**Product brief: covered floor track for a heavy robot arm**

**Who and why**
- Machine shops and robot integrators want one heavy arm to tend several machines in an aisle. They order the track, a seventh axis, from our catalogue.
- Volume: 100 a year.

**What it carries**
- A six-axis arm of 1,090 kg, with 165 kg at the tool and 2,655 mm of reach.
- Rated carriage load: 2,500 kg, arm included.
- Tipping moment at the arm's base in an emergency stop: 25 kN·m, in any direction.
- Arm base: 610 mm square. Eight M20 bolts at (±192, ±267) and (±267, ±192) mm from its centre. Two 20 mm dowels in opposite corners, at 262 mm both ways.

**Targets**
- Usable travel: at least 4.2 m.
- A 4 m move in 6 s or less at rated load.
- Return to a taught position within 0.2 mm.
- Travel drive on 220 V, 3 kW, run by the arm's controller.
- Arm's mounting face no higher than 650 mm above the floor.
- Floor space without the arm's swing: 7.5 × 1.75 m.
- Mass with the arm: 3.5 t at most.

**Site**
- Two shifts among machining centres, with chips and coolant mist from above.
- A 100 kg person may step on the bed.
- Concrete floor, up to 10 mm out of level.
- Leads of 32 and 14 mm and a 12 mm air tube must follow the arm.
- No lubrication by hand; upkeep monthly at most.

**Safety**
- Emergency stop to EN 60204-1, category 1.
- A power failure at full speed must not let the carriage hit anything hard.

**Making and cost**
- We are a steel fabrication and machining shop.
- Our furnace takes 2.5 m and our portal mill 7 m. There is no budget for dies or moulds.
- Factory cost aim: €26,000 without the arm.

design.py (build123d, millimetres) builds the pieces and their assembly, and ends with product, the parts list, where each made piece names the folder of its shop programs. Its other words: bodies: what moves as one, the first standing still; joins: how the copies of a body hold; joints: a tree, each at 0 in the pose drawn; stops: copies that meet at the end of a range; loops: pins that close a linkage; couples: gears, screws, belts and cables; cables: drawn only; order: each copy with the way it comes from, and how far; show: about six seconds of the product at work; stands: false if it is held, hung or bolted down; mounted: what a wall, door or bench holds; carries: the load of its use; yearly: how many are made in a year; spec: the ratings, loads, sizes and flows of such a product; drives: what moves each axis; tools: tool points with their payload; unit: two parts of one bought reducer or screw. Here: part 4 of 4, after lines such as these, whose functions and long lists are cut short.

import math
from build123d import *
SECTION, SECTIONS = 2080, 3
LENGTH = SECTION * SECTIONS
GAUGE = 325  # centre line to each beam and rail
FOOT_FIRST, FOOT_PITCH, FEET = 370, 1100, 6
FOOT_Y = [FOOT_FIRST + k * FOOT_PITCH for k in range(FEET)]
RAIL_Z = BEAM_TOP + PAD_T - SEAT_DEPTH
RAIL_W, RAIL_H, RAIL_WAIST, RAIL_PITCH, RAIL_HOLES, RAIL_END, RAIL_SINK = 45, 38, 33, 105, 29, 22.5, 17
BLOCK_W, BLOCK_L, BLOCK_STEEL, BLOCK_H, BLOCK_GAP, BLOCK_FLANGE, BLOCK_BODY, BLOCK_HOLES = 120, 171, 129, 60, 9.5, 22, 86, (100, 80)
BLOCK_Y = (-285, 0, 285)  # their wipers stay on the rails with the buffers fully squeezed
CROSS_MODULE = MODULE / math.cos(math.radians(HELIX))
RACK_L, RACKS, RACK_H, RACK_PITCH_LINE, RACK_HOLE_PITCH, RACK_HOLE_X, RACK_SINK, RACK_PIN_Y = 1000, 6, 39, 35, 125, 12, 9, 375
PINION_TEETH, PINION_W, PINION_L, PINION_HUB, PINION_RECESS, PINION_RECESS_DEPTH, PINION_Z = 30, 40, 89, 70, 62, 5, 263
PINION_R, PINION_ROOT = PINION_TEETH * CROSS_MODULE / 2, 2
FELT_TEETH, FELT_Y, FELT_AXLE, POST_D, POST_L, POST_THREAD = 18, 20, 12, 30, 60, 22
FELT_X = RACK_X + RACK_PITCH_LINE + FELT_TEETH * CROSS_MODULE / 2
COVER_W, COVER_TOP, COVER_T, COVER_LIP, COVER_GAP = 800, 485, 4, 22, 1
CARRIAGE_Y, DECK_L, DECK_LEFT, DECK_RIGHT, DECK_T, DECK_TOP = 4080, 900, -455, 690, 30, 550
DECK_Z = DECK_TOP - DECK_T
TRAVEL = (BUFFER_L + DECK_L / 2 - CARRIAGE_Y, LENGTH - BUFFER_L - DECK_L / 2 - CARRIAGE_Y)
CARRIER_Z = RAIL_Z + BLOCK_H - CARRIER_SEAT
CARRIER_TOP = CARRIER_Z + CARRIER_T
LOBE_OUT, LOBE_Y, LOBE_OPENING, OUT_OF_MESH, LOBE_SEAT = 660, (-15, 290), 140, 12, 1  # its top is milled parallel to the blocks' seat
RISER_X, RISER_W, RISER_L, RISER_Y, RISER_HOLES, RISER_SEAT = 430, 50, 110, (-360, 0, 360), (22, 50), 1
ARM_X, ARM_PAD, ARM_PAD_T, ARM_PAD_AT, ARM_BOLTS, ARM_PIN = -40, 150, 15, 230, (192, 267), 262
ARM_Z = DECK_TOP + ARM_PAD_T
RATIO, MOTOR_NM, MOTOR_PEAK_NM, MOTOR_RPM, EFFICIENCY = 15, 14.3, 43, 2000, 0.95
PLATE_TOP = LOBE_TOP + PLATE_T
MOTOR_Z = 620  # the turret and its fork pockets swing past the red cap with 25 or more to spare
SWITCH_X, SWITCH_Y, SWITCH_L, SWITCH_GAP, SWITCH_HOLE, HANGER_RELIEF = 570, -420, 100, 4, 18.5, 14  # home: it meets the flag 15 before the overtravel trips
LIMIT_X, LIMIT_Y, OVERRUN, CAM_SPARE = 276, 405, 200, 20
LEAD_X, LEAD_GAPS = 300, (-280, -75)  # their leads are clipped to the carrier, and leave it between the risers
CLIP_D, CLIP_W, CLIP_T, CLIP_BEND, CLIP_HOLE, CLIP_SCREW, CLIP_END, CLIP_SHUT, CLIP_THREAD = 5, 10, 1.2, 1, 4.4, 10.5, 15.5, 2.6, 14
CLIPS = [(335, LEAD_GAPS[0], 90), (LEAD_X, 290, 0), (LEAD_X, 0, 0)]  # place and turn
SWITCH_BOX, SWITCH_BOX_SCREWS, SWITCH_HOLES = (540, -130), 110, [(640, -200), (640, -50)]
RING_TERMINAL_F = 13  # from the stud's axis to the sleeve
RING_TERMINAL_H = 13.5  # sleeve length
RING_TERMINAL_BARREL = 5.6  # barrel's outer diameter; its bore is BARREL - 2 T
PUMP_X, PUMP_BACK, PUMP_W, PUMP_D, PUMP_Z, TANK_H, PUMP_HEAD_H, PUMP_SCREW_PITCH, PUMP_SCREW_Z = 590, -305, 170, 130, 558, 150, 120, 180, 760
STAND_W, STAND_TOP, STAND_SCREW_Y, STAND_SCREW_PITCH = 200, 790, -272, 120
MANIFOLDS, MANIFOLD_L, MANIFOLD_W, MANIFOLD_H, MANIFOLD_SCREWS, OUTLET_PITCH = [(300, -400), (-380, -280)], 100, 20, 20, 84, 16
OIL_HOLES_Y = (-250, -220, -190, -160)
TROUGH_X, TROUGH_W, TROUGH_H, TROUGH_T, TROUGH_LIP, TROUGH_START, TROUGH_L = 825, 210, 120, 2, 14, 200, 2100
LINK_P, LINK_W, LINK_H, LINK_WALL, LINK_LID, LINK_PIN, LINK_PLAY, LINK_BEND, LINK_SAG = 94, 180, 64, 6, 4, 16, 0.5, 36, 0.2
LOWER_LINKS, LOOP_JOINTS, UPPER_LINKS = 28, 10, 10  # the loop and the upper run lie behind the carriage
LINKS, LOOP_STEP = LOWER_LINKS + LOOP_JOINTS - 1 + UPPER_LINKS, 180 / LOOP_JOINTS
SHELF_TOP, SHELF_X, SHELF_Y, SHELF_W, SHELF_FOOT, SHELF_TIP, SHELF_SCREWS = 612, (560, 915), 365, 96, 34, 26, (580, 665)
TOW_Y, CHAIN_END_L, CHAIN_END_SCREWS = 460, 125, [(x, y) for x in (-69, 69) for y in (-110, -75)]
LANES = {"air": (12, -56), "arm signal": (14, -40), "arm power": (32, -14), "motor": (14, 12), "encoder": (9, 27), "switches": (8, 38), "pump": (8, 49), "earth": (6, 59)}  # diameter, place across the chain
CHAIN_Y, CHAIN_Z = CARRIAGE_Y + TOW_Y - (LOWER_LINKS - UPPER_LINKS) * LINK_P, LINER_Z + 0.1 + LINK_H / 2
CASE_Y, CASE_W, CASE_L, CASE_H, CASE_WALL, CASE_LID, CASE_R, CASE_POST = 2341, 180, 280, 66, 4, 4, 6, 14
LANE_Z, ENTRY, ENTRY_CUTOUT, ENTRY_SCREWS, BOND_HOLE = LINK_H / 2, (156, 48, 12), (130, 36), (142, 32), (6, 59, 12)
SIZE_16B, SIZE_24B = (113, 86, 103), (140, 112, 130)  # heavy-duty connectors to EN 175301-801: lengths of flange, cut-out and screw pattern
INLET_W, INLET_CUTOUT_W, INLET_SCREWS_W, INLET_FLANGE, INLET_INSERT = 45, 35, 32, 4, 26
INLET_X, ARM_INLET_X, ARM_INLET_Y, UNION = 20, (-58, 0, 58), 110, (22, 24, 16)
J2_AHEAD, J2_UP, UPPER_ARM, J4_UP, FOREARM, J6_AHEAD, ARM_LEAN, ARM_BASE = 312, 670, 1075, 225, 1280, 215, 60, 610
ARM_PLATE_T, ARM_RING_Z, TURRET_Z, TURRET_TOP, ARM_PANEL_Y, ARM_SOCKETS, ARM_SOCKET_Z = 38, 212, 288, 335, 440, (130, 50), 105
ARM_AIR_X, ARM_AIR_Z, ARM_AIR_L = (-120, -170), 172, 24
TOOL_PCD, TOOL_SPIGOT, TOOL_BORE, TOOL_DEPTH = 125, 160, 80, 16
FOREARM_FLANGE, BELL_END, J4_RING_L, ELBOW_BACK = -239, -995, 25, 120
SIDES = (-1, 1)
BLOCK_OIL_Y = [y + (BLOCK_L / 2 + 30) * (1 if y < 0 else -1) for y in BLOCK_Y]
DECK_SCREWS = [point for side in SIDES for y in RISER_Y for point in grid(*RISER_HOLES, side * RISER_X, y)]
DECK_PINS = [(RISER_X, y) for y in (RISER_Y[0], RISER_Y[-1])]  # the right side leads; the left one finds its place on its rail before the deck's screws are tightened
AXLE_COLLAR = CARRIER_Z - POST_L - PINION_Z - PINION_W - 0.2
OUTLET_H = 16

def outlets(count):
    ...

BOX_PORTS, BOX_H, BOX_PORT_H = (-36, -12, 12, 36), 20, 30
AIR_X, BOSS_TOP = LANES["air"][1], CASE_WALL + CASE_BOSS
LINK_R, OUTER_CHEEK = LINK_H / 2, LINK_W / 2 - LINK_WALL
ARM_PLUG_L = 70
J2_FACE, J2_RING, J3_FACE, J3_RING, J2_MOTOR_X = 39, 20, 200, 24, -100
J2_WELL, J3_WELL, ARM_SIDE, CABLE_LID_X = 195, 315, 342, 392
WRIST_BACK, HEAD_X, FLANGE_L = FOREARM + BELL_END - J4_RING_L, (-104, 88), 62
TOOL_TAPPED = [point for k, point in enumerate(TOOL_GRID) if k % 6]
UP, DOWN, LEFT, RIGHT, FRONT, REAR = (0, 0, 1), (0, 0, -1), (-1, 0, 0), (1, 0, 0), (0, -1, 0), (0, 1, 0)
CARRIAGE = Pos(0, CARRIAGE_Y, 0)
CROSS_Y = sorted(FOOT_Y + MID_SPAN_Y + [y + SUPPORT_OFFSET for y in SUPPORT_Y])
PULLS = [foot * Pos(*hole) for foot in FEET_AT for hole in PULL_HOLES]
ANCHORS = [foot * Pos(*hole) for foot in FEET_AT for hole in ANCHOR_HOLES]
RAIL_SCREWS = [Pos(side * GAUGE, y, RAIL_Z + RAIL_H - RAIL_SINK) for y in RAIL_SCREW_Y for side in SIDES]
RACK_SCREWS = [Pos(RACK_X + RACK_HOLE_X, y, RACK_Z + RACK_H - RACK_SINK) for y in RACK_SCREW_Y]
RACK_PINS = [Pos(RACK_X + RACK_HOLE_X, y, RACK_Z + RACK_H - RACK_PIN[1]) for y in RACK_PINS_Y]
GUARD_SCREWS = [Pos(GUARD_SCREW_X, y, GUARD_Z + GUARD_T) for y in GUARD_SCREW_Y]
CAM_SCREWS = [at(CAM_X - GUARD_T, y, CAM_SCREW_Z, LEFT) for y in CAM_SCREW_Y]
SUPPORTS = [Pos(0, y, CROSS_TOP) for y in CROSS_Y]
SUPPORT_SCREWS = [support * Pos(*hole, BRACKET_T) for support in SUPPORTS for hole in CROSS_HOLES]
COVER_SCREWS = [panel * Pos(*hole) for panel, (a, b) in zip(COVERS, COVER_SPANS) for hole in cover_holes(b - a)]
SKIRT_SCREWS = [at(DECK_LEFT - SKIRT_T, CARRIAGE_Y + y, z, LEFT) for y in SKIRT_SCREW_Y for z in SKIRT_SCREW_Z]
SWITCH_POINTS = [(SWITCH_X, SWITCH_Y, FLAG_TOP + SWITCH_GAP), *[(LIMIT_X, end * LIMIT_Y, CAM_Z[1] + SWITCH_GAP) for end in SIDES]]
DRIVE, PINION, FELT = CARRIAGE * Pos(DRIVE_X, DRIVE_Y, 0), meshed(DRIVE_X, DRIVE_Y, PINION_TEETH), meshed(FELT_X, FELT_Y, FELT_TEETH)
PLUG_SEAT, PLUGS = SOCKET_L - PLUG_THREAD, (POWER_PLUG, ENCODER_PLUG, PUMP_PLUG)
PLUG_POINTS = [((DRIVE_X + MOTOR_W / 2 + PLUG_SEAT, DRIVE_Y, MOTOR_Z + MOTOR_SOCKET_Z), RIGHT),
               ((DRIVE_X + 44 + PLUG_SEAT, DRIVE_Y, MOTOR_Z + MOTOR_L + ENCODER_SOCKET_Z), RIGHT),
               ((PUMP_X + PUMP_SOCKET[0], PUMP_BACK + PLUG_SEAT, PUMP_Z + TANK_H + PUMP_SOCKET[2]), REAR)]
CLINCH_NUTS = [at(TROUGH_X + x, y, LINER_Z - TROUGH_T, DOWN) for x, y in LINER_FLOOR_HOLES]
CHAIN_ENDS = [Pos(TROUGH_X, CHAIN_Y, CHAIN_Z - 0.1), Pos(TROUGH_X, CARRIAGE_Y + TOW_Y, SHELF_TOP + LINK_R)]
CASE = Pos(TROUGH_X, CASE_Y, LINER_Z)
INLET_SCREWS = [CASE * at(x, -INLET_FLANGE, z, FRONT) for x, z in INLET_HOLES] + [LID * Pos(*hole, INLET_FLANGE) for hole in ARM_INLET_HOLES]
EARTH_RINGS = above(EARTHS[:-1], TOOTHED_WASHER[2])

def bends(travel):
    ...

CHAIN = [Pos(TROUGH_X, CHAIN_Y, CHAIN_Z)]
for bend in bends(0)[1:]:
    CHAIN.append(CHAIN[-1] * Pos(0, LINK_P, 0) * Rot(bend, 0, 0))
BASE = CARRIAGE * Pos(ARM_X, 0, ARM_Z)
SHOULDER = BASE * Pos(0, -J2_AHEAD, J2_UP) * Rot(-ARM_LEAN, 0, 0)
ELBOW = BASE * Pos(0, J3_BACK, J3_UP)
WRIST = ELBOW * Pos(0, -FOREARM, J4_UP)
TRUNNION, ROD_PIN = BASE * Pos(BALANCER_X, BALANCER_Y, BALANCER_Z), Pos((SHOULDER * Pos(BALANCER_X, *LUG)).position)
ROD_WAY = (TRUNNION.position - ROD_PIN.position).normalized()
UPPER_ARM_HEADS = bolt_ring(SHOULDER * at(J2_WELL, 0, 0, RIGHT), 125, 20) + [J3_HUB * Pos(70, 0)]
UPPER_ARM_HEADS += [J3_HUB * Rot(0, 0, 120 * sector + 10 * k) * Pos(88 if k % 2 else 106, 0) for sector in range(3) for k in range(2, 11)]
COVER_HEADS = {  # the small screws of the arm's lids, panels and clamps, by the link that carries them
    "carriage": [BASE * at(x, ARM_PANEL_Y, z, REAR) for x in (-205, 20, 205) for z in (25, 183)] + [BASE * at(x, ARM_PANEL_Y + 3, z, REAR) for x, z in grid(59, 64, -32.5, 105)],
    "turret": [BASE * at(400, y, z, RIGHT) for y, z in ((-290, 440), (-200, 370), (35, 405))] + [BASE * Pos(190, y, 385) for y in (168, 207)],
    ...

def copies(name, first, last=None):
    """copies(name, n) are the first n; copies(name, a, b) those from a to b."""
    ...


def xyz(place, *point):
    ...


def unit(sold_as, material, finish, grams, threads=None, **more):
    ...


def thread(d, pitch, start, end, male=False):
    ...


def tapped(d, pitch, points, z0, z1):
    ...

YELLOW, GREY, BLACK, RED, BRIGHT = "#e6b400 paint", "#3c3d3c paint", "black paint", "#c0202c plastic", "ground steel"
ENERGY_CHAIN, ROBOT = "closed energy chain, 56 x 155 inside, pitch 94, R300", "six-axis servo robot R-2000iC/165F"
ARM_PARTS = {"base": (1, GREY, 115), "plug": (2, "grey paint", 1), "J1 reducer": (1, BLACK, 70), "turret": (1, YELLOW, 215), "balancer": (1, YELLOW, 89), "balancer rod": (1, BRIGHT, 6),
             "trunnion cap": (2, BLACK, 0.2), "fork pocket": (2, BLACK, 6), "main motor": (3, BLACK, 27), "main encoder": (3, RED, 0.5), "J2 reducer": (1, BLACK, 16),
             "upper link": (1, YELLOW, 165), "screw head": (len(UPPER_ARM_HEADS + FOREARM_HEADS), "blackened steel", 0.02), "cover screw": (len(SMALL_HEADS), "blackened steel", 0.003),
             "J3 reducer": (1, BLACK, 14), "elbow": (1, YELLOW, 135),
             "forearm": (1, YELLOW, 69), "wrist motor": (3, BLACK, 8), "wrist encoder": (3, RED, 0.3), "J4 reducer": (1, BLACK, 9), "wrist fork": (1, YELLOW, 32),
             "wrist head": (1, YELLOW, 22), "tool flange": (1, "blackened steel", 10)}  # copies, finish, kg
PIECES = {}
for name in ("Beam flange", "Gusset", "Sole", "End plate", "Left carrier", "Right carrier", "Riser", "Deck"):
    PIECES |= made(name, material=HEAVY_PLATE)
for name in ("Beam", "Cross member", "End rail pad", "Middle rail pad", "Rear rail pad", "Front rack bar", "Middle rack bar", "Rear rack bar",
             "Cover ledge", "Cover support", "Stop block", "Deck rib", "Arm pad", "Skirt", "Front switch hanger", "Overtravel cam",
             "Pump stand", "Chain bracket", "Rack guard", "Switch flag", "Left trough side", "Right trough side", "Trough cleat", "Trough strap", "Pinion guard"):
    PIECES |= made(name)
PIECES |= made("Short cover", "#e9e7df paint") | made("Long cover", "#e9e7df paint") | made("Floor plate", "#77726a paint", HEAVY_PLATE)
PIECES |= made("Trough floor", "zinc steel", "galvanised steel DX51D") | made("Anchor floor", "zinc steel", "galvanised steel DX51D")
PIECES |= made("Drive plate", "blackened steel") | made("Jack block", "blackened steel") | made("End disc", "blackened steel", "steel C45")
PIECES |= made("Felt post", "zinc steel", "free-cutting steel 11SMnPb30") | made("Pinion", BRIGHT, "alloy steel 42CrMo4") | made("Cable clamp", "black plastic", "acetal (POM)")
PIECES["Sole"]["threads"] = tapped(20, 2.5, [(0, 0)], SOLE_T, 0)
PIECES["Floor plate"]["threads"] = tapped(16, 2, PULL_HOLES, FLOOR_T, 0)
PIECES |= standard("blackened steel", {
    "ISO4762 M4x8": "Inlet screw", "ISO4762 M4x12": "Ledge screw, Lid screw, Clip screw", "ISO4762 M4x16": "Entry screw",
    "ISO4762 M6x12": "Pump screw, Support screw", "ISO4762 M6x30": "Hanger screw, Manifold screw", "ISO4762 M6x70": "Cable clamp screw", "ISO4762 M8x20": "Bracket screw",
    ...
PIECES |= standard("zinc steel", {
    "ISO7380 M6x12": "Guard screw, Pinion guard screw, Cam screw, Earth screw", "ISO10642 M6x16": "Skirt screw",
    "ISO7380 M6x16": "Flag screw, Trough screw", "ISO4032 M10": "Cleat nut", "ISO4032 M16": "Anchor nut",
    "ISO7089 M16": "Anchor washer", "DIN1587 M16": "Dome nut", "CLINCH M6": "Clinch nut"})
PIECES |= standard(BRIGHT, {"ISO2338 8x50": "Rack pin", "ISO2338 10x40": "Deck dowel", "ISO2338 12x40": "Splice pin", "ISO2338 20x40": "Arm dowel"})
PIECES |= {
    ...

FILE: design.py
    "Power inlet": unit("heavy-duty modular panel connector with seal, size 24B, 690 V, contacts of 100 A and 40 A, coded, IP65", "aluminium", BLACK, 500),
    "Cable entry": unit("split cable entry frame with rubber inserts, IP65", "PA6-GF30", "black plastic", 90),
    "Air union": unit("push-in bulkhead union M22 x 1.5 for 12 mm tube, 10 bar", "brass", "nickel", 55, [thread(UNION[0], 1.5, (0, 0, 0), (0, 0, -UNION[2]), True)]),
    "Chain link": unit(ENERGY_CHAIN, "PA6-GF30", "#1d1d22 plastic", 300),
    "Chain fixed end": unit(ENERGY_CHAIN, "PA6-GF30", "#1d1d22 plastic", 330),
    "Chain moving end": unit(ENERGY_CHAIN, "PA6-GF30", "#1d1d22 plastic", 330),
    # Each part of the arm has one material and a share of its 1,090 kg
    **{f"Arm {name}": unit(ROBOT, {YELLOW: "cast iron", GREY: "cast iron", RED: "PBT-GF30"}.get(finish, "steel"), finish, 1000 * kg) for name, (_, finish, kg) in ARM_PARTS.items()},
}
PIECES["Arm tool flange"]["threads"] = tapped(10, 1.5, TOOL_TAPPED, FLANGE_L, FLANGE_L - TOOL_DEPTH)


def put(names, way=UP, travel=60, **more):
    return {"put": [names] if isinstance(names, str) else names, "from": list(way), "travel": travel, **more}


def group(name, steps, way=UP, travel=300):
    return [{"group": name, "steps": steps}, put("@" + name, way, travel)]


def sidled(names, lift, way, travel=150):
    """Comes in from the side, under what overhangs it, and then goes down."""
    return {"put": names, "path": [[0, 0, lift], [travel * v for v in way]]}


def stop_steps(first):
    return [step for k, end in enumerate((FRONT, REAR), first) for step in (put(f"Stop block-{k}", end), put(copies("Stop screw", 2 * k - 1, 2 * k), end))]


def switch_steps(k):
    return [put(f"Proximity switch-{k}", DOWN, 110), put(f"Switch nut-{2 * k - 1}", UP, 30), put(f"Switch nut-{2 * k}", DOWN, 100)]


def earth_steps(k):
    return [put(f"Earth washer-{k}"), put([f"Earth terminal-{k}", f"Earth sleeve-{k}"]), put(f"Earth screw-{k}")]


def numbers(ys, section):
    return [k + 1 for k, y in enumerate(ys) if section * SECTION < y < (section + 1) * SECTION]


# Welds by MAG, all round: fillets with a leg of 6 along the rail pads, 10 on the soles, 12 on the risers, and 8 elsewhere. The bevels of beams, soles and risers
# are welded full, and dressed flush under the rail pads and on the risers' outer sides.
# Each weldment is stress-relieved at 600 C before any seat is cut. The sections' flanges are faced, bolted and dowelled,
# and the joined bed's rail and rack seats are milled in one set-up on the portal mill.
# The trough's parts are masked where they are bolted together, and their serrated nuts carry the earth from one to the next.
# Every screw of the carriage and the drive that has no lock nut goes in with thread-locking fluid, which is not listed as a join
JOINS, SECTION_STEPS = [], []
for s in range(SECTIONS):
    beams, flanges, crosses = copies("Beam", 2 * s + 1, 2 * s + 2), copies("Beam flange", 4 * s + 1, 4 * s + 4), [f"Cross member-{k}" for k in numbers(CROSS_Y, s)]
    pads, bar = copies(("End", "Middle", "Rear")[s] + " rail pad", 2), ("Front", "Middle", "Rear")[s] + " rack bar-1"
    feet = [[2 * k - 1 + side for k in numbers(FOOT_Y, s)] for side in (0, 1)]
    gussets = [[f"Gusset-{2 * k - i}" for k in row for i in (1, 0)] for row in feet]
    JOINS += [[piece, beams[side], "weld"] for side in (0, 1) for piece in (*crosses, *flanges[side::2], pads[side], *gussets[side])] + [[bar, beams[1], "weld"]]
    JOINS += [[f"Sole-{k}", f"Gusset-{2 * k - i}", "weld"] for k in feet[0] + feet[1] for i in (1, 0)]
    SECTION_STEPS += group(f"section {s + 1}", [
        {"put": [beams[0]]}, put(crosses, RIGHT, 100), put(beams[1], RIGHT, 100), put(flanges[:2], FRONT), put(flanges[2:], REAR), put(pads), put(bar, RIGHT, 100),
        put(gussets[0] + gussets[1], DOWN, 130), put([f"Sole-{k}" for k in feet[0] + feet[1]], DOWN),
        *[sidled([f"Levelling {name}-{k}" for k in row], lift, out) for name, lift in (("nut", 5), ("screw", 62)) for row, out in zip(feet, (LEFT, RIGHT))]], UP, 400)
JOINS += [[f"Riser-{3 * side + k}", plate, "weld"] for side, plate in enumerate(("Left carrier-1", "Right carrier-1")) for k in (1, 2, 3)]
JOINS += [[piece, "Deck-1", "weld"] for piece in copies("Deck rib", 2) + copies("Arm pad", 4)]
JOINS += [[f"Splice pin-{k + 1}", f"Beam flange-{flange}", "press"] for k, pair in enumerate(((3, 5), (4, 6), (8, 10), (7, 9))) for flange in pair]
JOINS += [[f"Rack pin-{k + 1}", f"Rack-{k // 2 + 1}", "press"] for k in range(len(RACK_PINS))]
JOINS += [[f"Rail cap-{k + 1}", f"Rail-{1 + k % 2 + 2 * (k >= 2 * RAIL_HOLES)}", "press"] for k in range(len(RAIL_SCREWS))]
JOINS += [[nut, "Anchor floor-1", "press"] for nut in copies("Clinch nut", len(CLINCH_NUTS))]
JOINS += [["Arm dowel-1", "Arm pad-3", "press"], ["Arm dowel-2", "Arm pad-1", "press"]]  # m6 in H7, a light drive fit
JOINS += [[bush, "Deck-1", "press"] for bush in copies("Grommet", 2)]
JOINS += [["Reducer input-1", "Motor rotor-1", "clamp"]]
JOINS += [["Pinion-1", "Reducer output-1", "glue"]]  # oil-proof anaerobic retaining compound, on the degreased bore, shaft and key

ARM_COPIES = [copy for name, (count, _, _) in ARM_PARTS.items() for copy in copies(f"Arm {name}", count)]
CHAIN_COPIES = ["Chain fixed end-1", *copies("Chain link", LINKS), "Chain moving end-1"]
ORDER = [
    {"put": copies("Anchor", len(ANCHORS))}, put(copies("Floor plate", 2 * FEET), UP, 80), put(copies("Anchor washer", len(ANCHORS))), put(copies("Anchor nut", len(ANCHORS))),
    *SECTION_STEPS,
    put(copies("Splice pin", 2), FRONT), put(copies("Splice pin", 3, 4), REAR),
    *[put(copies(f"Splice {name}", 8 * k + 1, 8 * k + 8), way, travel) for k, (head, back) in enumerate(((FRONT, REAR), (REAR, FRONT)))
      for name, way, travel in (("bolt", head, 90), ("washer", back, 30), ("nut", back, 30))],
    *[sidled([f"Hold-down {name}-{k + 1}" for k, place in enumerate(PULLS) if place.position.X * out[0] > 0], lift, out)
      for name, lift in (("washer", 5), ("nut", 5), ("screw", 75)) for out in (LEFT, RIGHT)],
    put(copies("Rail", 2)), put(copies("Rail", 3, 4)), put(copies("Rail screw", len(RAIL_SCREWS))), put(copies("Rail cap", len(RAIL_SCREWS)), UP, 10),
    *[put(rack, RIGHT) for rack in copies("Rack", RACKS)], put(copies("Rack screw", len(RACK_SCREWS))), put(copies("Rack pin", len(RACK_PINS))),
    put(copies("Rack guard", SECTIONS)), put(copies("Guard screw", len(GUARD_SCREWS))), put("Switch flag-1", RIGHT), put(copies("Flag screw", 2), RIGHT, 30),
    put(copies("Overtravel cam", 2), LEFT), put(copies("Cam screw", len(CAM_SCREWS)), LEFT),
    put(copies("Block", 6), REAR, LENGTH - CARRIAGE_Y + DECK_L / 2),
    *group("left side", [{"put": ["Left carrier-1"]}, put(copies("Riser", 3)), *stop_steps(1)]),
    *group("right side", [{"put": ["Right carrier-1"]}, put(copies("Riser", 4, 6)), *stop_steps(3), *switch_steps(2), *switch_steps(3),
                          put(copies("Lead clip", len(CLIPS))), put(copies("Clip screw", len(CLIPS)))]),
    put(copies("Block screw", 24)),
    put("Jack block-1"), put(copies("Jack block screw", 2)),
    *group("oiler", [{"put": ["Felt post-1"]}, put(["Felt axle-1", "Felt pinion-1"], DOWN)], RIGHT, 200), put("Post screw-1"),
    put("Pinion guard-1", RIGHT, 200), put(copies("Pinion guard screw", 2), RIGHT, 30),
    *[step for k, (inside, outside) in enumerate(((REAR, FRONT), (FRONT, REAR))) for step in (
        *group(f"end {k + 1}", [{"put": [f"End plate-{k + 1}"]}, put(copies("Buffer", 2 * k + 1, 2 * k + 2), inside), put(copies("Dome nut", 2 * k + 1, 2 * k + 2), outside),
                                put(copies("Cover ledge", 2 * k + 1, 2 * k + 2), inside), put(copies("Ledge screw", 4 * k + 1, 4 * k + 4), inside)], outside, 150),
        put(copies("End washer", 4 * k + 1, 4 * k + 4), outside), put(copies("End screw", 4 * k + 1, 4 * k + 4), outside))],
    put(copies("Cover support", len(SUPPORTS)), UP, 250), put(copies("Support screw", len(SUPPORT_SCREWS))),
    put(["Short cover-1", *copies("Long cover", 2)], UP, 200), put(copies("Cover screw", len(COVER_SCREWS)), UP, 25),
    put(copies("Deck dowel", len(DECK_PINS))), *group("deck", [{"put": ["Deck-1"]}, put(copies("Deck rib", 2), DOWN), put(copies("Arm pad", 4))]), put(copies("Deck screw", len(DECK_SCREWS))),

    {"group": "drive", "steps": [{"put": ["Reducer housing-1", "Reducer input-1", "Reducer output-1"]}, put("Drive plate-1", DOWN, 180), put(copies("Reducer screw", 4), DOWN),
                                 put("Key-1", xyz(Rot(*PINION.orientation), 1, 0, 0), 30), put("Pinion-1", DOWN, 100), put("End disc-1", DOWN), put("Disc screw-1", DOWN)]},
    {"put": ["@drive"], "path": [[OUT_OF_MESH, 0, 0], [0, 0, 400]]},
    put(copies("Plate washer", 4), UP, 300), put(copies("Plate screw", 4), UP, 300), put("Jack nut-1", RIGHT), put("Jack screw-1", RIGHT),
    put(["Motor case-1", "Motor rotor-1", "Encoder cap-1"], UP, 120), put(copies("Motor screw", 4)), put("Clamp screw-1", REAR, 130), put("Reducer plug-1", REAR, 30),
    *group("home switch", [{"put": ["Front switch hanger-1"]}, *switch_steps(1)], RIGHT, 200),
    put(copies("Hanger screw", 2)), put(copies("Grommet", 2)), put(["Switch box-1", "Right oil manifold-1", "Left oil manifold-1"]), put(copies("Manifold screw", 6)),
    put(["Pump stand-1", "Chain bracket-1"]), put(copies("Bracket screw", 6)), put(["Pump tank-1", "Pump head-1"], FRONT, 200), put(copies("Pump screw", 2), FRONT),
    put("Skirt-1", LEFT), put(copies("Skirt screw", len(SKIRT_SCREWS)), LEFT),
    *group("trough", [
        {"put": ["Anchor floor-1"]}, put(copies("Clinch nut", len(CLINCH_NUTS)), DOWN), put(copies("Left trough side", 3), LEFT), put(copies("Right trough side", 3), RIGHT),
        put(copies("Trough floor", 2), UP, 130), put(copies("Trough cleat", 6)[::2] + copies("Trough strap", 2), LEFT), put(copies("Trough cleat", 6)[1::2] + copies("Trough strap", 3, 4), RIGHT),
        put(copies("Trough screw", 12), RIGHT, 30), put(copies("Trough screw", 13, 24), LEFT, 30), put(copies("Trough nut", 12), LEFT, 30), put(copies("Trough nut", 13, 24), RIGHT, 30)], RIGHT, 500),
    put(copies("Cleat anchor", 6)), put(copies("Cleat nut", 6)),
    # The chain comes linked, its side plates sprung over the pins; it is laid in the trough and the cables are drawn in
    *group("chain", [{"put": CHAIN_COPIES[::2]}, {"put": CHAIN_COPIES[1::2], "in_place": "opened"}], REAR, LENGTH - 2000),
    put(copies("Chain screw", 4)), put(copies("Cable clamp", 2), UP, 130), put(copies("Cable clamp", 3, 4), UP, 130),
    put(copies("Cable clamp washer", 4), UP, 130), put(copies("Cable clamp screw", 4), UP, 130),
    *group("inlet", [{"put": ["Inlet box-1"]}, put(["Inlet-1", "Air union-1"], FRONT), put(copies("Inlet screw", 4), FRONT), *earth_steps(2), *earth_steps(3),
                     put("Cable entry-1", REAR), put(copies("Entry screw", 4), REAR)], UP, 130), put(copies("Panel screw", 4), UP, 130),
    *group("lid", [{"put": ["Inlet lid-1"]}, put(["Signal inlet-1", *copies("Power inlet", 2)]), put(copies("Inlet screw", 5, len(INLET_SCREWS)))], UP, 130), put(copies("Lid screw", 4)),
    *earth_steps(1), *earth_steps(4), put("Earth washer-5", RIGHT), put("Earth screw-5", RIGHT),
    put(["Plug-1", "Encoder plug-1"], RIGHT), put("Pump plug-1", REAR),
    put(copies("Arm dowel", 2)), put(ARM_COPIES, UP, 500),
    *[sidled([f"Arm {name}-{k}" for k in pair], lift, out, travel) for name in ("washer", "bolt")
      for pair, lift, out, travel in (((1, 3), 90, FRONT, 300), ((2, 4), 242, REAR, 400), ((5, 6), 90, LEFT, 300), ((7, 8), 90, RIGHT, 165))],
]

HEADS = copies("Arm screw head", ARM_PARTS["screw head"][0])
BODIES = {
    "bed": ["Beam-1"],
    "carriage": [copy for name, count in {
        "Block": 6, "Left carrier": 1, "Right carrier": 1, "Block screw": 24, "Riser": 6, "Stop block": 4, "Stop screw": 8, "Deck": 1, "Deck rib": 2, "Arm pad": 4, "Deck dowel": 2, "Deck screw": 24, "Skirt": 1,
        "Skirt screw": 6, "Drive plate": 1, "Plate washer": 4, "Plate screw": 4, "Reducer housing": 1, "Reducer screw": 4, "Reducer plug": 1, "Motor case": 1, "Encoder cap": 1, "Motor screw": 4,
        "Jack block": 1, "Jack block screw": 2, "Jack screw": 1, "Jack nut": 1, "Felt post": 1, "Post screw": 1, "Felt axle": 1, "Pinion guard": 1, "Pinion guard screw": 2,
        "Plug": 1, "Encoder plug": 1, "Pump plug": 1, "Front switch hanger": 1,
        "Hanger screw": 2, "Proximity switch": 3, "Switch nut": 6, "Lead clip": 3, "Clip screw": 3, "Switch box": 1, "Grommet": 2, "Right oil manifold": 1, "Left oil manifold": 1,
        "Earth screw": 1, "Earth washer": 1, "Earth terminal": 1, "Earth sleeve": 1, "Manifold screw": 6, "Pump stand": 1, "Pump tank": 1, "Pump head": 1,
        "Pump screw": 2, "Chain bracket": 1, "Bracket screw": 6, "Chain moving end": 1, "Arm dowel": 2, "Arm washer": 8, "Arm bolt": 8, "Arm base": 1, "Arm plug": 2,
    }.items() for copy in copies(name, count)] + copies("Chain screw", 3, 4) + ["Cable clamp-2", "Cable clamp-4"] + copies("Cable clamp washer", 3, 4) + copies("Cable clamp screw", 3, 4),
    "pinion": ["Reducer output-1", "Key-1", "Pinion-1", "End disc-1", "Disc screw-1"],
    "rotor": ["Motor rotor-1", "Reducer input-1", "Clamp screw-1"],
    "felt pinion": ["Felt pinion-1"],
    "turret": ["Arm J1 reducer-1", "Arm turret-1", *copies("Arm trunnion cap", 2), *copies("Arm fork pocket", 2), *copies("Arm main motor", 2), *copies("Arm main encoder", 2)],
    "balancer": ["Arm balancer-1"],
    "balancer rod": ["Arm balancer rod-1"],
    "upper arm": ["Arm J2 reducer-1", "Arm upper link-1", "Arm J3 reducer-1", *HEADS[:len(UPPER_ARM_HEADS)]],
    "forearm": ["Arm elbow-1", "Arm forearm-1", "Arm main motor-3", "Arm main encoder-3", *copies("Arm wrist motor", 3), *copies("Arm wrist encoder", 3), *HEADS[len(UPPER_ARM_HEADS):]],
    "wrist": ["Arm J4 reducer-1", "Arm wrist fork-1"],
    "hand": ["Arm wrist head-1"],
    "flange": ["Arm tool flange-1"],
    **{f"link {k}": [f"Chain link-{k}"] for k in range(1, LINKS + 1)},
}
for k, body in enumerate((body for body, heads in COVER_HEADS.items() for _ in heads), 1):
    BODIES[body].append(f"Arm cover screw-{k}")


def hinge(name, on, moves, place, axis, span=None, **more):
    return {"name": name, "type": "hinge", "on": on, "moves": moves, "at": xyz(place), "axis": list(axis), **({"range": list(span)} if span else {}), **more}


JOINTS = [
    # The range runs from buffer to buffer; the overtravel switches trip 200 before them, and the controller stops sooner still
    {"name": "travel", "type": "slide", "on": "bed", "moves": "carriage", "at": [GAUGE, CARRIAGE_Y, RAIL_Z + RAIL_H], "axis": list(REAR), "range": list(TRAVEL)},
    hinge("pinion", "carriage", "pinion", DRIVE * Pos(0, 0, PLATE_TOP), UP),
    hinge("rotor", "carriage", "rotor", DRIVE * Pos(0, 0, MOTOR_Z), UP),
    hinge("felt pinion", "carriage", "felt pinion", FELT * Pos(0, 0, PINION_Z + PINION_W / 2), UP),
    hinge("J1", "carriage", "turret", BASE * Pos(0, 0, ARM_RING_Z), UP, (-185, 185)),
    hinge("J2", "turret", "upper arm", SHOULDER * Pos(J2_FACE, 0, 0), RIGHT, (0, 136)),
    hinge("balancer", "turret", "balancer", TRUNNION, RIGHT),
    {"name": "balancer rod", "type": "slide", "on": "balancer", "moves": "balancer rod", "at": xyz(TRUNNION), "axis": list(ROD_WAY)},
    hinge("J3", "upper arm", "forearm", ELBOW * Pos(J3_FACE, 0, 0), LEFT, (-19, 240)),  # between its two links; with J2 the forearm sweeps 312
    hinge("J4", "forearm", "wrist", ELBOW * Pos(0, BELL_END, J4_UP), FRONT, (-360, 360)),
    hinge("J5", "wrist", "hand", WRIST, LEFT, (-125, 125)),
    hinge("J6", "hand", "flange", WRIST * Pos(0, FLANGE_L - J6_AHEAD, 0), FRONT, (-360, 360)),
    *[hinge(f"chain {k + 1}", f"link {k}" if k else "bed", f"link {k + 1}", CHAIN[k], RIGHT, (-bend - LINK_SAG * (k > 0), LINK_BEND - bend), limp=True) for k, bend in enumerate(bends(0))],
]
GEARING = RATIO * EFFICIENCY * 1000 / PINION_R  # newtons at the rack for each N m at the motor
SPEED = MOTOR_RPM / 60 / RATIO * 2 * math.pi * PINION_R
DRIVES = [{"joint": "travel", "by": ["Motor case-1", "Motor rotor-1"], "rated": round(MOTOR_NM * GEARING, -2), "peak": round(MOTOR_PEAK_NM * GEARING - 50, -2), "speed": round(SPEED), "brake": True}]
# The arm's main axes: estimated from motors of 30 N m at 4,000 rpm, through reducers that pass 80%; the balancer carries part of J2's load. Its wrist: the allowed moments.
J1_NM, J2_NM, J3_NM = (round(30 * 0.8 * 4000 * 6 / speed, -2) for speed in (130, 115, 125))
DRIVES += [{"joint": joint, "by": [f"Arm {a}", f"Arm {b}"], "rated": rated, "peak": 2.5 * rated, "speed": speed, "brake": True} for joint, a, b, rated, speed in (
    ("J1", "base-1", "J1 reducer-1", J1_NM, 130), ("J2", "main motor-2", "J2 reducer-1", J2_NM, 115), ("J3", "main motor-3", "J3 reducer-1", J3_NM, 125),
    ("J4", "wrist motor-1", "J4 reducer-1", 940, 180), ("J5", "wrist fork-1", "wrist head-1", 940, 180), ("J6", "wrist head-1", "tool flange-1", 490, 260))]


def way(body, place, point, heading):
    return [body, xyz(place, *point), xyz(Rot(*place.orientation), *Vector(heading).normalized())]


def deck_way(*points):
    return [way("carriage", CARRIAGE, *point) for point in points]


def case_way(*points):
    return [way("bed", CASE, *point) for point in points]


def ring_end(k, frame):
    """Where a lead enters an earth terminal."""
    return xyz(frame.inverse() * EARTH_RINGS[k], RING_TERMINAL_F + RING_TERMINAL_H, 0, RING_TERMINAL_BARREL / 2)


def through_chain(name, *rest, start=None, finish="black rubber"):
    """From its inlet, out of the box, along its lane of the chain, onto the carriage."""
    d, lane = LANES[name]
    box = case_way((start or (lane, INLET_INSERT, LANE_Z), REAR), ((lane, CASE_L - CASE_WALL, LANE_Z), REAR), ((lane, CHAIN_Y - CHAIN_END_L - CASE_Y, LANE_Z), REAR))
    links = [way(f"link {n + 1}", place, (lane, LINK_P / 2, 0), REAR) for n, place in enumerate(CHAIN)]
    return {"d": d, "finish": finish, "through": box + links + deck_way(((TROUGH_X + lane, MOUTH_Y, CABLE_Z), FRONT), *rest)}


def plug_end(k):
    point, out = PLUG_POINTS[k]
    return tuple(Vector(point) + Vector(out) * PLUGS[k][3]), tuple(-Vector(out))


def arm_lead(name, x, y, z, *rest, **more):
    """Turns back beside the motor, and round again to its place on the back of the arm's base; the three run side by side."""
    first = TROUGH_X + LANES[name][1] - TURN_BACK_X
    second, level, plugs, slant = TURN_RADII - first, ARM_Z + ARM_SOCKET_Z, ARM_PANEL_Y + ARM_PLUG_L, math.sqrt(0.5)
    return through_chain(name, ((TURN_BACK_X, MOUTH_Y - first, level - 6), (-1, 0, 0.15)), ((TURN_BACK_X - first * slant, MOUTH_Y - first * slant, level), (-1, 1, 0)),
                         ((TURN_IN_X + second * slant, plugs + second * slant, level), (-1, 1, 0)), ((ARM_X + x + 100, plugs + second, ARM_Z + z), LEFT),
                         ((ARM_X + x, y, ARM_Z + z), FRONT), *rest, **more)


def switch_lead(k, hole, *between):
    (x, y, z), port = SWITCH_POINTS[k], (SWITCH_BOX[0], SWITCH_BOX[1] + BOX_PORTS[k], DECK_TOP + BOX_H + BOX_PORT_H)
    crest = ((hole[0] + port[0]) / 2, (hole[1] + port[1]) / 2, port[2] + 45)
    return {"d": 5, "finish": "black rubber", "through": deck_way(((x, y, z + SWITCH_L), UP), *between, ((*hole, DECK_Z - 10), UP), ((*hole, DECK_TOP + 30), UP),
                                                                  (crest, (port[0] - hole[0], port[1] - hole[1], 0)), (port, DOWN))}


def overtravel_lead(k, hole, *between):
    """Lies on the right carrier, under the cover, and leaves it through a gap between the risers."""
    (x, y, z), gap = SWITCH_POINTS[k], LEAD_GAPS[k - 1]
    inward = -math.copysign(1, y)
    return switch_lead(k, hole, ((x, y + inward * 25, z + SWITCH_L + 25), (0, inward, 0)), *between, ((RISER_X - 40, gap, LEAD_Z), RIGHT), ((RISER_X + 40, gap, LEAD_Z), RIGHT))


def oil_line(*points):
    return {"d": 4, "finish": "copper", "through": deck_way(*points)}


def oil_branch(side, k, *rest):
    """From a manifold's outlet, down through the deck."""
    (x, y), z, hole = MANIFOLDS[side < 0], DECK_TOP + MANIFOLD_H + OUTLET_H, (side * RISER_X, OIL_HOLES_Y[k + (side < 0)])
    outlet = (x - outlets(4)[k], y) if side > 0 else (x, y + outlets(3)[k])
    crest = ((outlet[0] + hole[0]) / 2, (outlet[1] + hole[1]) / 2, z + 35)
    return oil_line(((*outlet, z), UP), (crest, (hole[0] - outlet[0], hole[1] - outlet[1], 0)), ((*hole, DECK_TOP + 10), DOWN), ((*hole, COVER_TOP - 5), DOWN), *rest)


def to_block(side, k):
    x, y, toward, z = side * GAUGE, BLOCK_OIL_Y[k], math.copysign(1, BLOCK_Y[k] - BLOCK_OIL_Y[k]), CARRIER_TOP + 30
    hole = OIL_HOLES_Y[k + (side < 0)]
    run = [((side * 378, (hole + y) / 2, z), (-side * 50, (y - hole) / 2, 0))] if k < 2 else [((side * 380, hole + 70, z), REAR), ((side * 380, y - 90, z), REAR)]
    nipple = (x, BLOCK_Y[k] - toward * BLOCK_L / 2, RAIL_Z + RAIL_H + 6)
    return oil_branch(side, k, *run, ((x, y, CARRIER_TOP), DOWN), ((x, y, CARRIER_Z + 4), DOWN), (nipple, (0, toward, 0)))


def sleeve(*points, d=50, finish="#5c5c5f rubber"):
    return {"d": d, "finish": finish, "through": [way(*point) for point in points]}


# The controller stands in a cabinet of its own. Its stop button brakes every drive electrically, and then takes its power off
# and drops its brake (stop category 1). The overtravel switches stop the arm in the same way, but take the travel motor's power off and drop its brake at once.
# Through the inlets, which are coded against each other, come:
#   motor, 3 x 220 V, 13 A rated and 39 A for a second, from the extra-axis amplifier, and brake, 24 V 1.3 A, from its brake output:
#     4 x 2.5 mm2 with earth and a shielded pair of 1 mm2, d 14, on contacts of 70 A, to the M40 plug
#   encoder, 5 V 0.3 A and its serial line, to the amplifier's feedback input: shielded pairs, d 9, M23 plug
#   oil pump, 220 V 0.2 A, fused in the cabinet: 3 x 0.75 mm2 with earth, d 8, M12 plug
#   home switch, to the controller's input, and two overtravel switches, to a relay that cuts the power of the travel motor and its brake
#     and opens the stop circuit, 24 V 0.1 A in all: trunk d 8 to the switch box, d 5 to each switch
#   protective earth, from the inlets' frames through the box: 6 mm2, d 6, to the deck's earth screw and to the trough's
#   the arm's power, 3 x 220 V from its six amplifiers: 9 x 10 mm2 on contacts of 100 A for the main motors (36 A rated, 90 A for a second),
#     9 x 2.5 mm2 on contacts of 40 A for the wrist's (11 A and 27 A) and an earth core, d 32, from both power inlets to one plug on its base
#   the arm's encoders, 5 V, its brakes and its tool's signals, 24 V: d 14, from the signal inlet to the other plug
#   air for the tool, 6 bar: a tube of 12, from the union to an inlet on the arm's base
# The bed has its own earth screw at the rear. In service all stands inside a fence whose gate is in the stop circuit; the fence is left out
CABLE_Z, FEED_Z, LEAD_Z, SLEEVE_X = SHELF_TOP + LINK_R, DECK_TOP + MANIFOLD_H / 2, CARRIER_TOP + CLIP_T + CLIP_D / 2, ARM_SIDE + 26
MOUTH_Y, TURN_BACK_X, TURN_IN_X, TURN_RADII = TOW_Y - CHAIN_END_L, 715, 254, 202
INSERT_Y, INSERT_Z = ARM_INLET_Y + (SIZE_24B[1] - 1) / 2, CASE_H + CASE_LID - INLET_INSERT + 3
CABLES = [
    arm_lead("arm power", ARM_SOCKETS[0], ARM_PANEL_Y + ARM_PLUG_L, ARM_SOCKET_Z, start=(LANES["arm power"][1], INSERT_Y, INSERT_Z)),
    # the cores of the second power inlet, which run into the same jacket
    {"d": 12, "finish": "black rubber", "through": case_way(((ARM_INLET_X[2] - 8, INSERT_Y, INSERT_Z + 6), REAR), ((LANES["arm power"][1] + 8, CASE_L, LANE_Z + 4), REAR))},
    arm_lead("arm signal", ARM_SOCKETS[1], ARM_PANEL_Y + ARM_PLUG_L, ARM_SOCKET_Z, start=(ARM_INLET_X[0] + 15, INSERT_Y, INSERT_Z + 4)),
    arm_lead("air", ARM_AIR_X[0], ARM_PANEL_Y + ARM_AIR_L, ARM_AIR_Z, ((ARM_X + ARM_AIR_X[0], ARM_PANEL_Y, ARM_Z + ARM_AIR_Z), FRONT), start=(AIR_X, 0, LANE_Z), finish="#2a5caa plastic"),
    through_chain("motor", plug_end(0)), through_chain("encoder", plug_end(1)),
    through_chain("switches", ((790, 90, 610), (-1, -1.5, -0.3)), ((590, -10, FEED_Z + 5), (-1, -0.5, 0)), ((SWITCH_BOX[0], SWITCH_BOX[1] + SWITCH_BOX_SCREWS / 2 + 10, FEED_Z), FRONT)),
    through_chain("pump", ((800, 30, 680), (-1, -2, 0.6)), plug_end(2)),
    through_chain("earth", ((800, 40, 610), (-1, -1.5, -0.3)), (ring_end(0, CARRIAGE), FRONT), start=ring_end(1, CASE)),
    {"d": BOND_HOLE[0], "finish": "black rubber", "through": case_way((ring_end(2, CASE), REAR), *[((BOND_HOLE[1], y, LANE_Z + BOND_HOLE[2]), REAR) for y in (CASE_L - CASE_WALL, CASE_L + ENTRY[2])],
                                                                      (ring_end(3, CASE), REAR))},
    switch_lead(0, (SWITCH_HOLES[0][0] + 4, SWITCH_HOLES[0][1]), ((600, -300, 440), (0.4, 1, 0.3))),
    overtravel_lead(1, (SWITCH_HOLES[0][0] - 4, SWITCH_HOLES[0][1]), ((LIMIT_X + 4, LEAD_GAPS[0] - 40, LEAD_Z + 12), (0.2, 1, -0.6)), ((CLIPS[0][0] - CLIP_W, LEAD_GAPS[0], LEAD_Z), RIGHT)),
    overtravel_lead(2, SWITCH_HOLES[1], ((LEAD_X, CLIPS[1][1] + CLIP_W, LEAD_Z), FRONT), ((LEAD_X, CLIPS[2][1] - CLIP_W, LEAD_Z), FRONT)),
    oil_line(((PUMP_X - STAND_W / 2, MANIFOLDS[0][1], PUMP_Z + TANK_H + 7), LEFT), ((440, MANIFOLDS[0][1], 640), DOWN), ((MANIFOLDS[0][0] + MANIFOLD_L / 2, MANIFOLDS[0][1], FEED_Z), LEFT)),
    oil_line(((MANIFOLDS[0][0] - MANIFOLD_L / 2, MANIFOLDS[0][1], FEED_Z), LEFT), ((150, MANIFOLDS[0][1], DECK_TOP + 3), LEFT), ((-310, MANIFOLDS[0][1], DECK_TOP + 3), LEFT),
             ((MANIFOLDS[1][0], MANIFOLDS[1][1] - MANIFOLD_L / 2, FEED_Z), REAR)),
    *[to_block(side, k) for side in SIDES for k in range(3)],
    oil_branch(1, 3, ((480, -90, 440), (0.6, 1, -0.3)), ((FELT_X - 10, -27, 390), DOWN), ((FELT_X, FELT_Y - 12, CARRIER_Z - POST_L - AXLE_COLLAR / 2), REAR)),
    # The shoulder's loop comes up through the turret's floor, behind the cable guard: 660 of it are free, and bend on 180 or more over the whole range
    sleeve(("turret", BASE, (335, -135, TURRET_TOP + 10), (0, -1, 0.27)), ("turret", BASE, (375, -315, 620), (0.3, 0.3, 1)), ("upper arm", SHOULDER, (SLEEVE_X, -15, 250), UP)),
    sleeve(("upper arm", SHOULDER, (SLEEVE_X, -15, 290), UP), ("upper arm", SHOULDER, (SLEEVE_X, -15, 430), UP)),
    sleeve(("upper arm", SHOULDER, (SLEEVE_X, -15, 660), UP), ("upper arm", SHOULDER, (SLEEVE_X, -15, 830), UP)),
    # The elbow's loop runs on from its clamp toward the axis: 630 of it are free, and bend on 140 or more from J3 30 to 200, and on 100 at the range's ends.
    sleeve(("upper arm", SHOULDER, (SLEEVE_X, -15, 870), (0.6, 0, 1)), ("upper arm", SHOULDER, (550, -110, 980), (0.2, -1, 0.2)), ("forearm", ELBOW, (262, -211, 200), LEFT)),
    sleeve(("forearm", ELBOW, (200, -232, 195), (-0.5, -0.8, -0.6)), ("forearm", ELBOW, (80, -292, 90), (-1, 0, -0.55)), ("forearm", ELBOW, (-70, -262, 55), (-1, 0.4, -0.1))),
    sleeve(("turret", BASE, (165, 190, 365), LEFT), ("turret", BASE, (20, 50, 385), FRONT), ("turret", BASE, (20, -92, 400), FRONT), d=36, finish="black rubber"),
    sleeve(("turret", BASE, (-235, -J2_AHEAD, 548), DOWN), ("turret", BASE, (-165, -300, 470), RIGHT), ("turret", BASE, (-90, -300, 470), RIGHT), d=18, finish="black rubber"),
    sleeve(("forearm", ELBOW, (-135, 0, -122), DOWN), ("forearm", ELBOW, (-75, 0, -182), RIGHT), ("forearm", ELBOW, (0, 0, -140), (1, 0, 1)), d=18, finish="black rubber"),
]


FREE_HINGES, TAUT = (LOWER_LINKS - 16, LINKS - UPPER_LINKS + 1), 0.3


def run(first, last, arm_from, arm_to):
    count, steps = abs(last - first), []
    for k in range(1, count + 1):
        travel, share = 2 * LINK_P * (first + (last - first) * k // count), (1 - math.cos(math.pi * k / count)) / 2
        chain = {f"chain {i + 1}": now - drawn for i, (now, drawn) in enumerate(zip(bends(travel), bends(0))) if i not in FREE_HINGES}
        arm = {f"J{i + 1}": round(a + (b - a) * share, 1) for i, (a, b) in enumerate(zip(arm_from, arm_to))}
        steps.append({"move": {"travel": travel - TAUT, **arm, **chain}, "seconds": round(2 * LINK_P / SPEED, 2), "steady": True})
    return steps


def reach(pose):
    return [{"move": {f"J{i + 1}": angle for i, angle in enumerate(pose)}, "seconds": 0.7}]


FOLDED, AT_DOOR, IN_MACHINE, AT_TABLE, ON_TABLE = (0,) * 6, (-90, 45, 30, 0, -45, 90), (-90, 85, 75, 0, -80, 90), (80, 50, 25, 90, -60, -90), (80, 90, 55, 0, -55, -90)

product = {
    "name": "Covered floor track, seventh axis for a heavy robot arm",
    "yearly": 100,
    "pieces": PIECES,
    "bodies": BODIES,
    "joins": JOINS,
    "joints": JOINTS,
    "loops": [{"between": [f"link {LINKS}", "carriage"], "at": xyz(CHAIN_ENDS[1]), "axis": list(RIGHT)},
              {"between": ["balancer rod", "upper arm"], "at": xyz(ROD_PIN), "axis": list(RIGHT)}],
    # The left stop blocks meet the other buffer of each pair at the same moment
    "stops": [{"joint": "travel", "at": end, "between": pair} for end, pair in zip(TRAVEL, (["Stop block-3", "Buffer-2"], ["Stop block-4", "Buffer-3"]))],
    "couples": [{"follows": "pinion", "drive": "travel", "ratio": math.degrees(1 / PINION_R), "between": ["Pinion-1", "Rack-5"]},
                {"follows": "felt pinion", "drive": "travel", "ratio": math.degrees(2 / FELT_TEETH / CROSS_MODULE), "between": ["Felt pinion-1", "Rack-4"]},
                {"follows": "rotor", "drive": "pinion", "ratio": RATIO, "between": ["Reducer input-1", "Reducer output-1"], "unit": True}],
    "drives": DRIVES,
    "tools": [{"on": "Arm tool flange-1", "at": xyz(WRIST, 0, -J6_AHEAD, 0), "payload_kg": 165}],
    "cables": CABLES,
    "order": ORDER,
    "show": run(0, -15, FOLDED, AT_DOOR) + reach(IN_MACHINE) + reach(AT_DOOR) + run(-15, -4, AT_DOOR, AT_TABLE) + reach(ON_TABLE),
    "carries": [{"on": copies("Arm pad", 4), "newtons": 24500}],  # the carriage's rating, 2,500 kg, which includes the arm
    "stands": False,
    "mounted": copies("Anchor", len(ANCHORS)) + copies("Floor plate", 2 * FEET) + copies("Cleat anchor", 6),
    # Volts and watts are the track's own rating; the arm draws about 2.5 kW more on average, from its controller's supply of 15 kVA.
    "spec": {"grams": 3440000, "volts": 220, "watts": 3000},
}
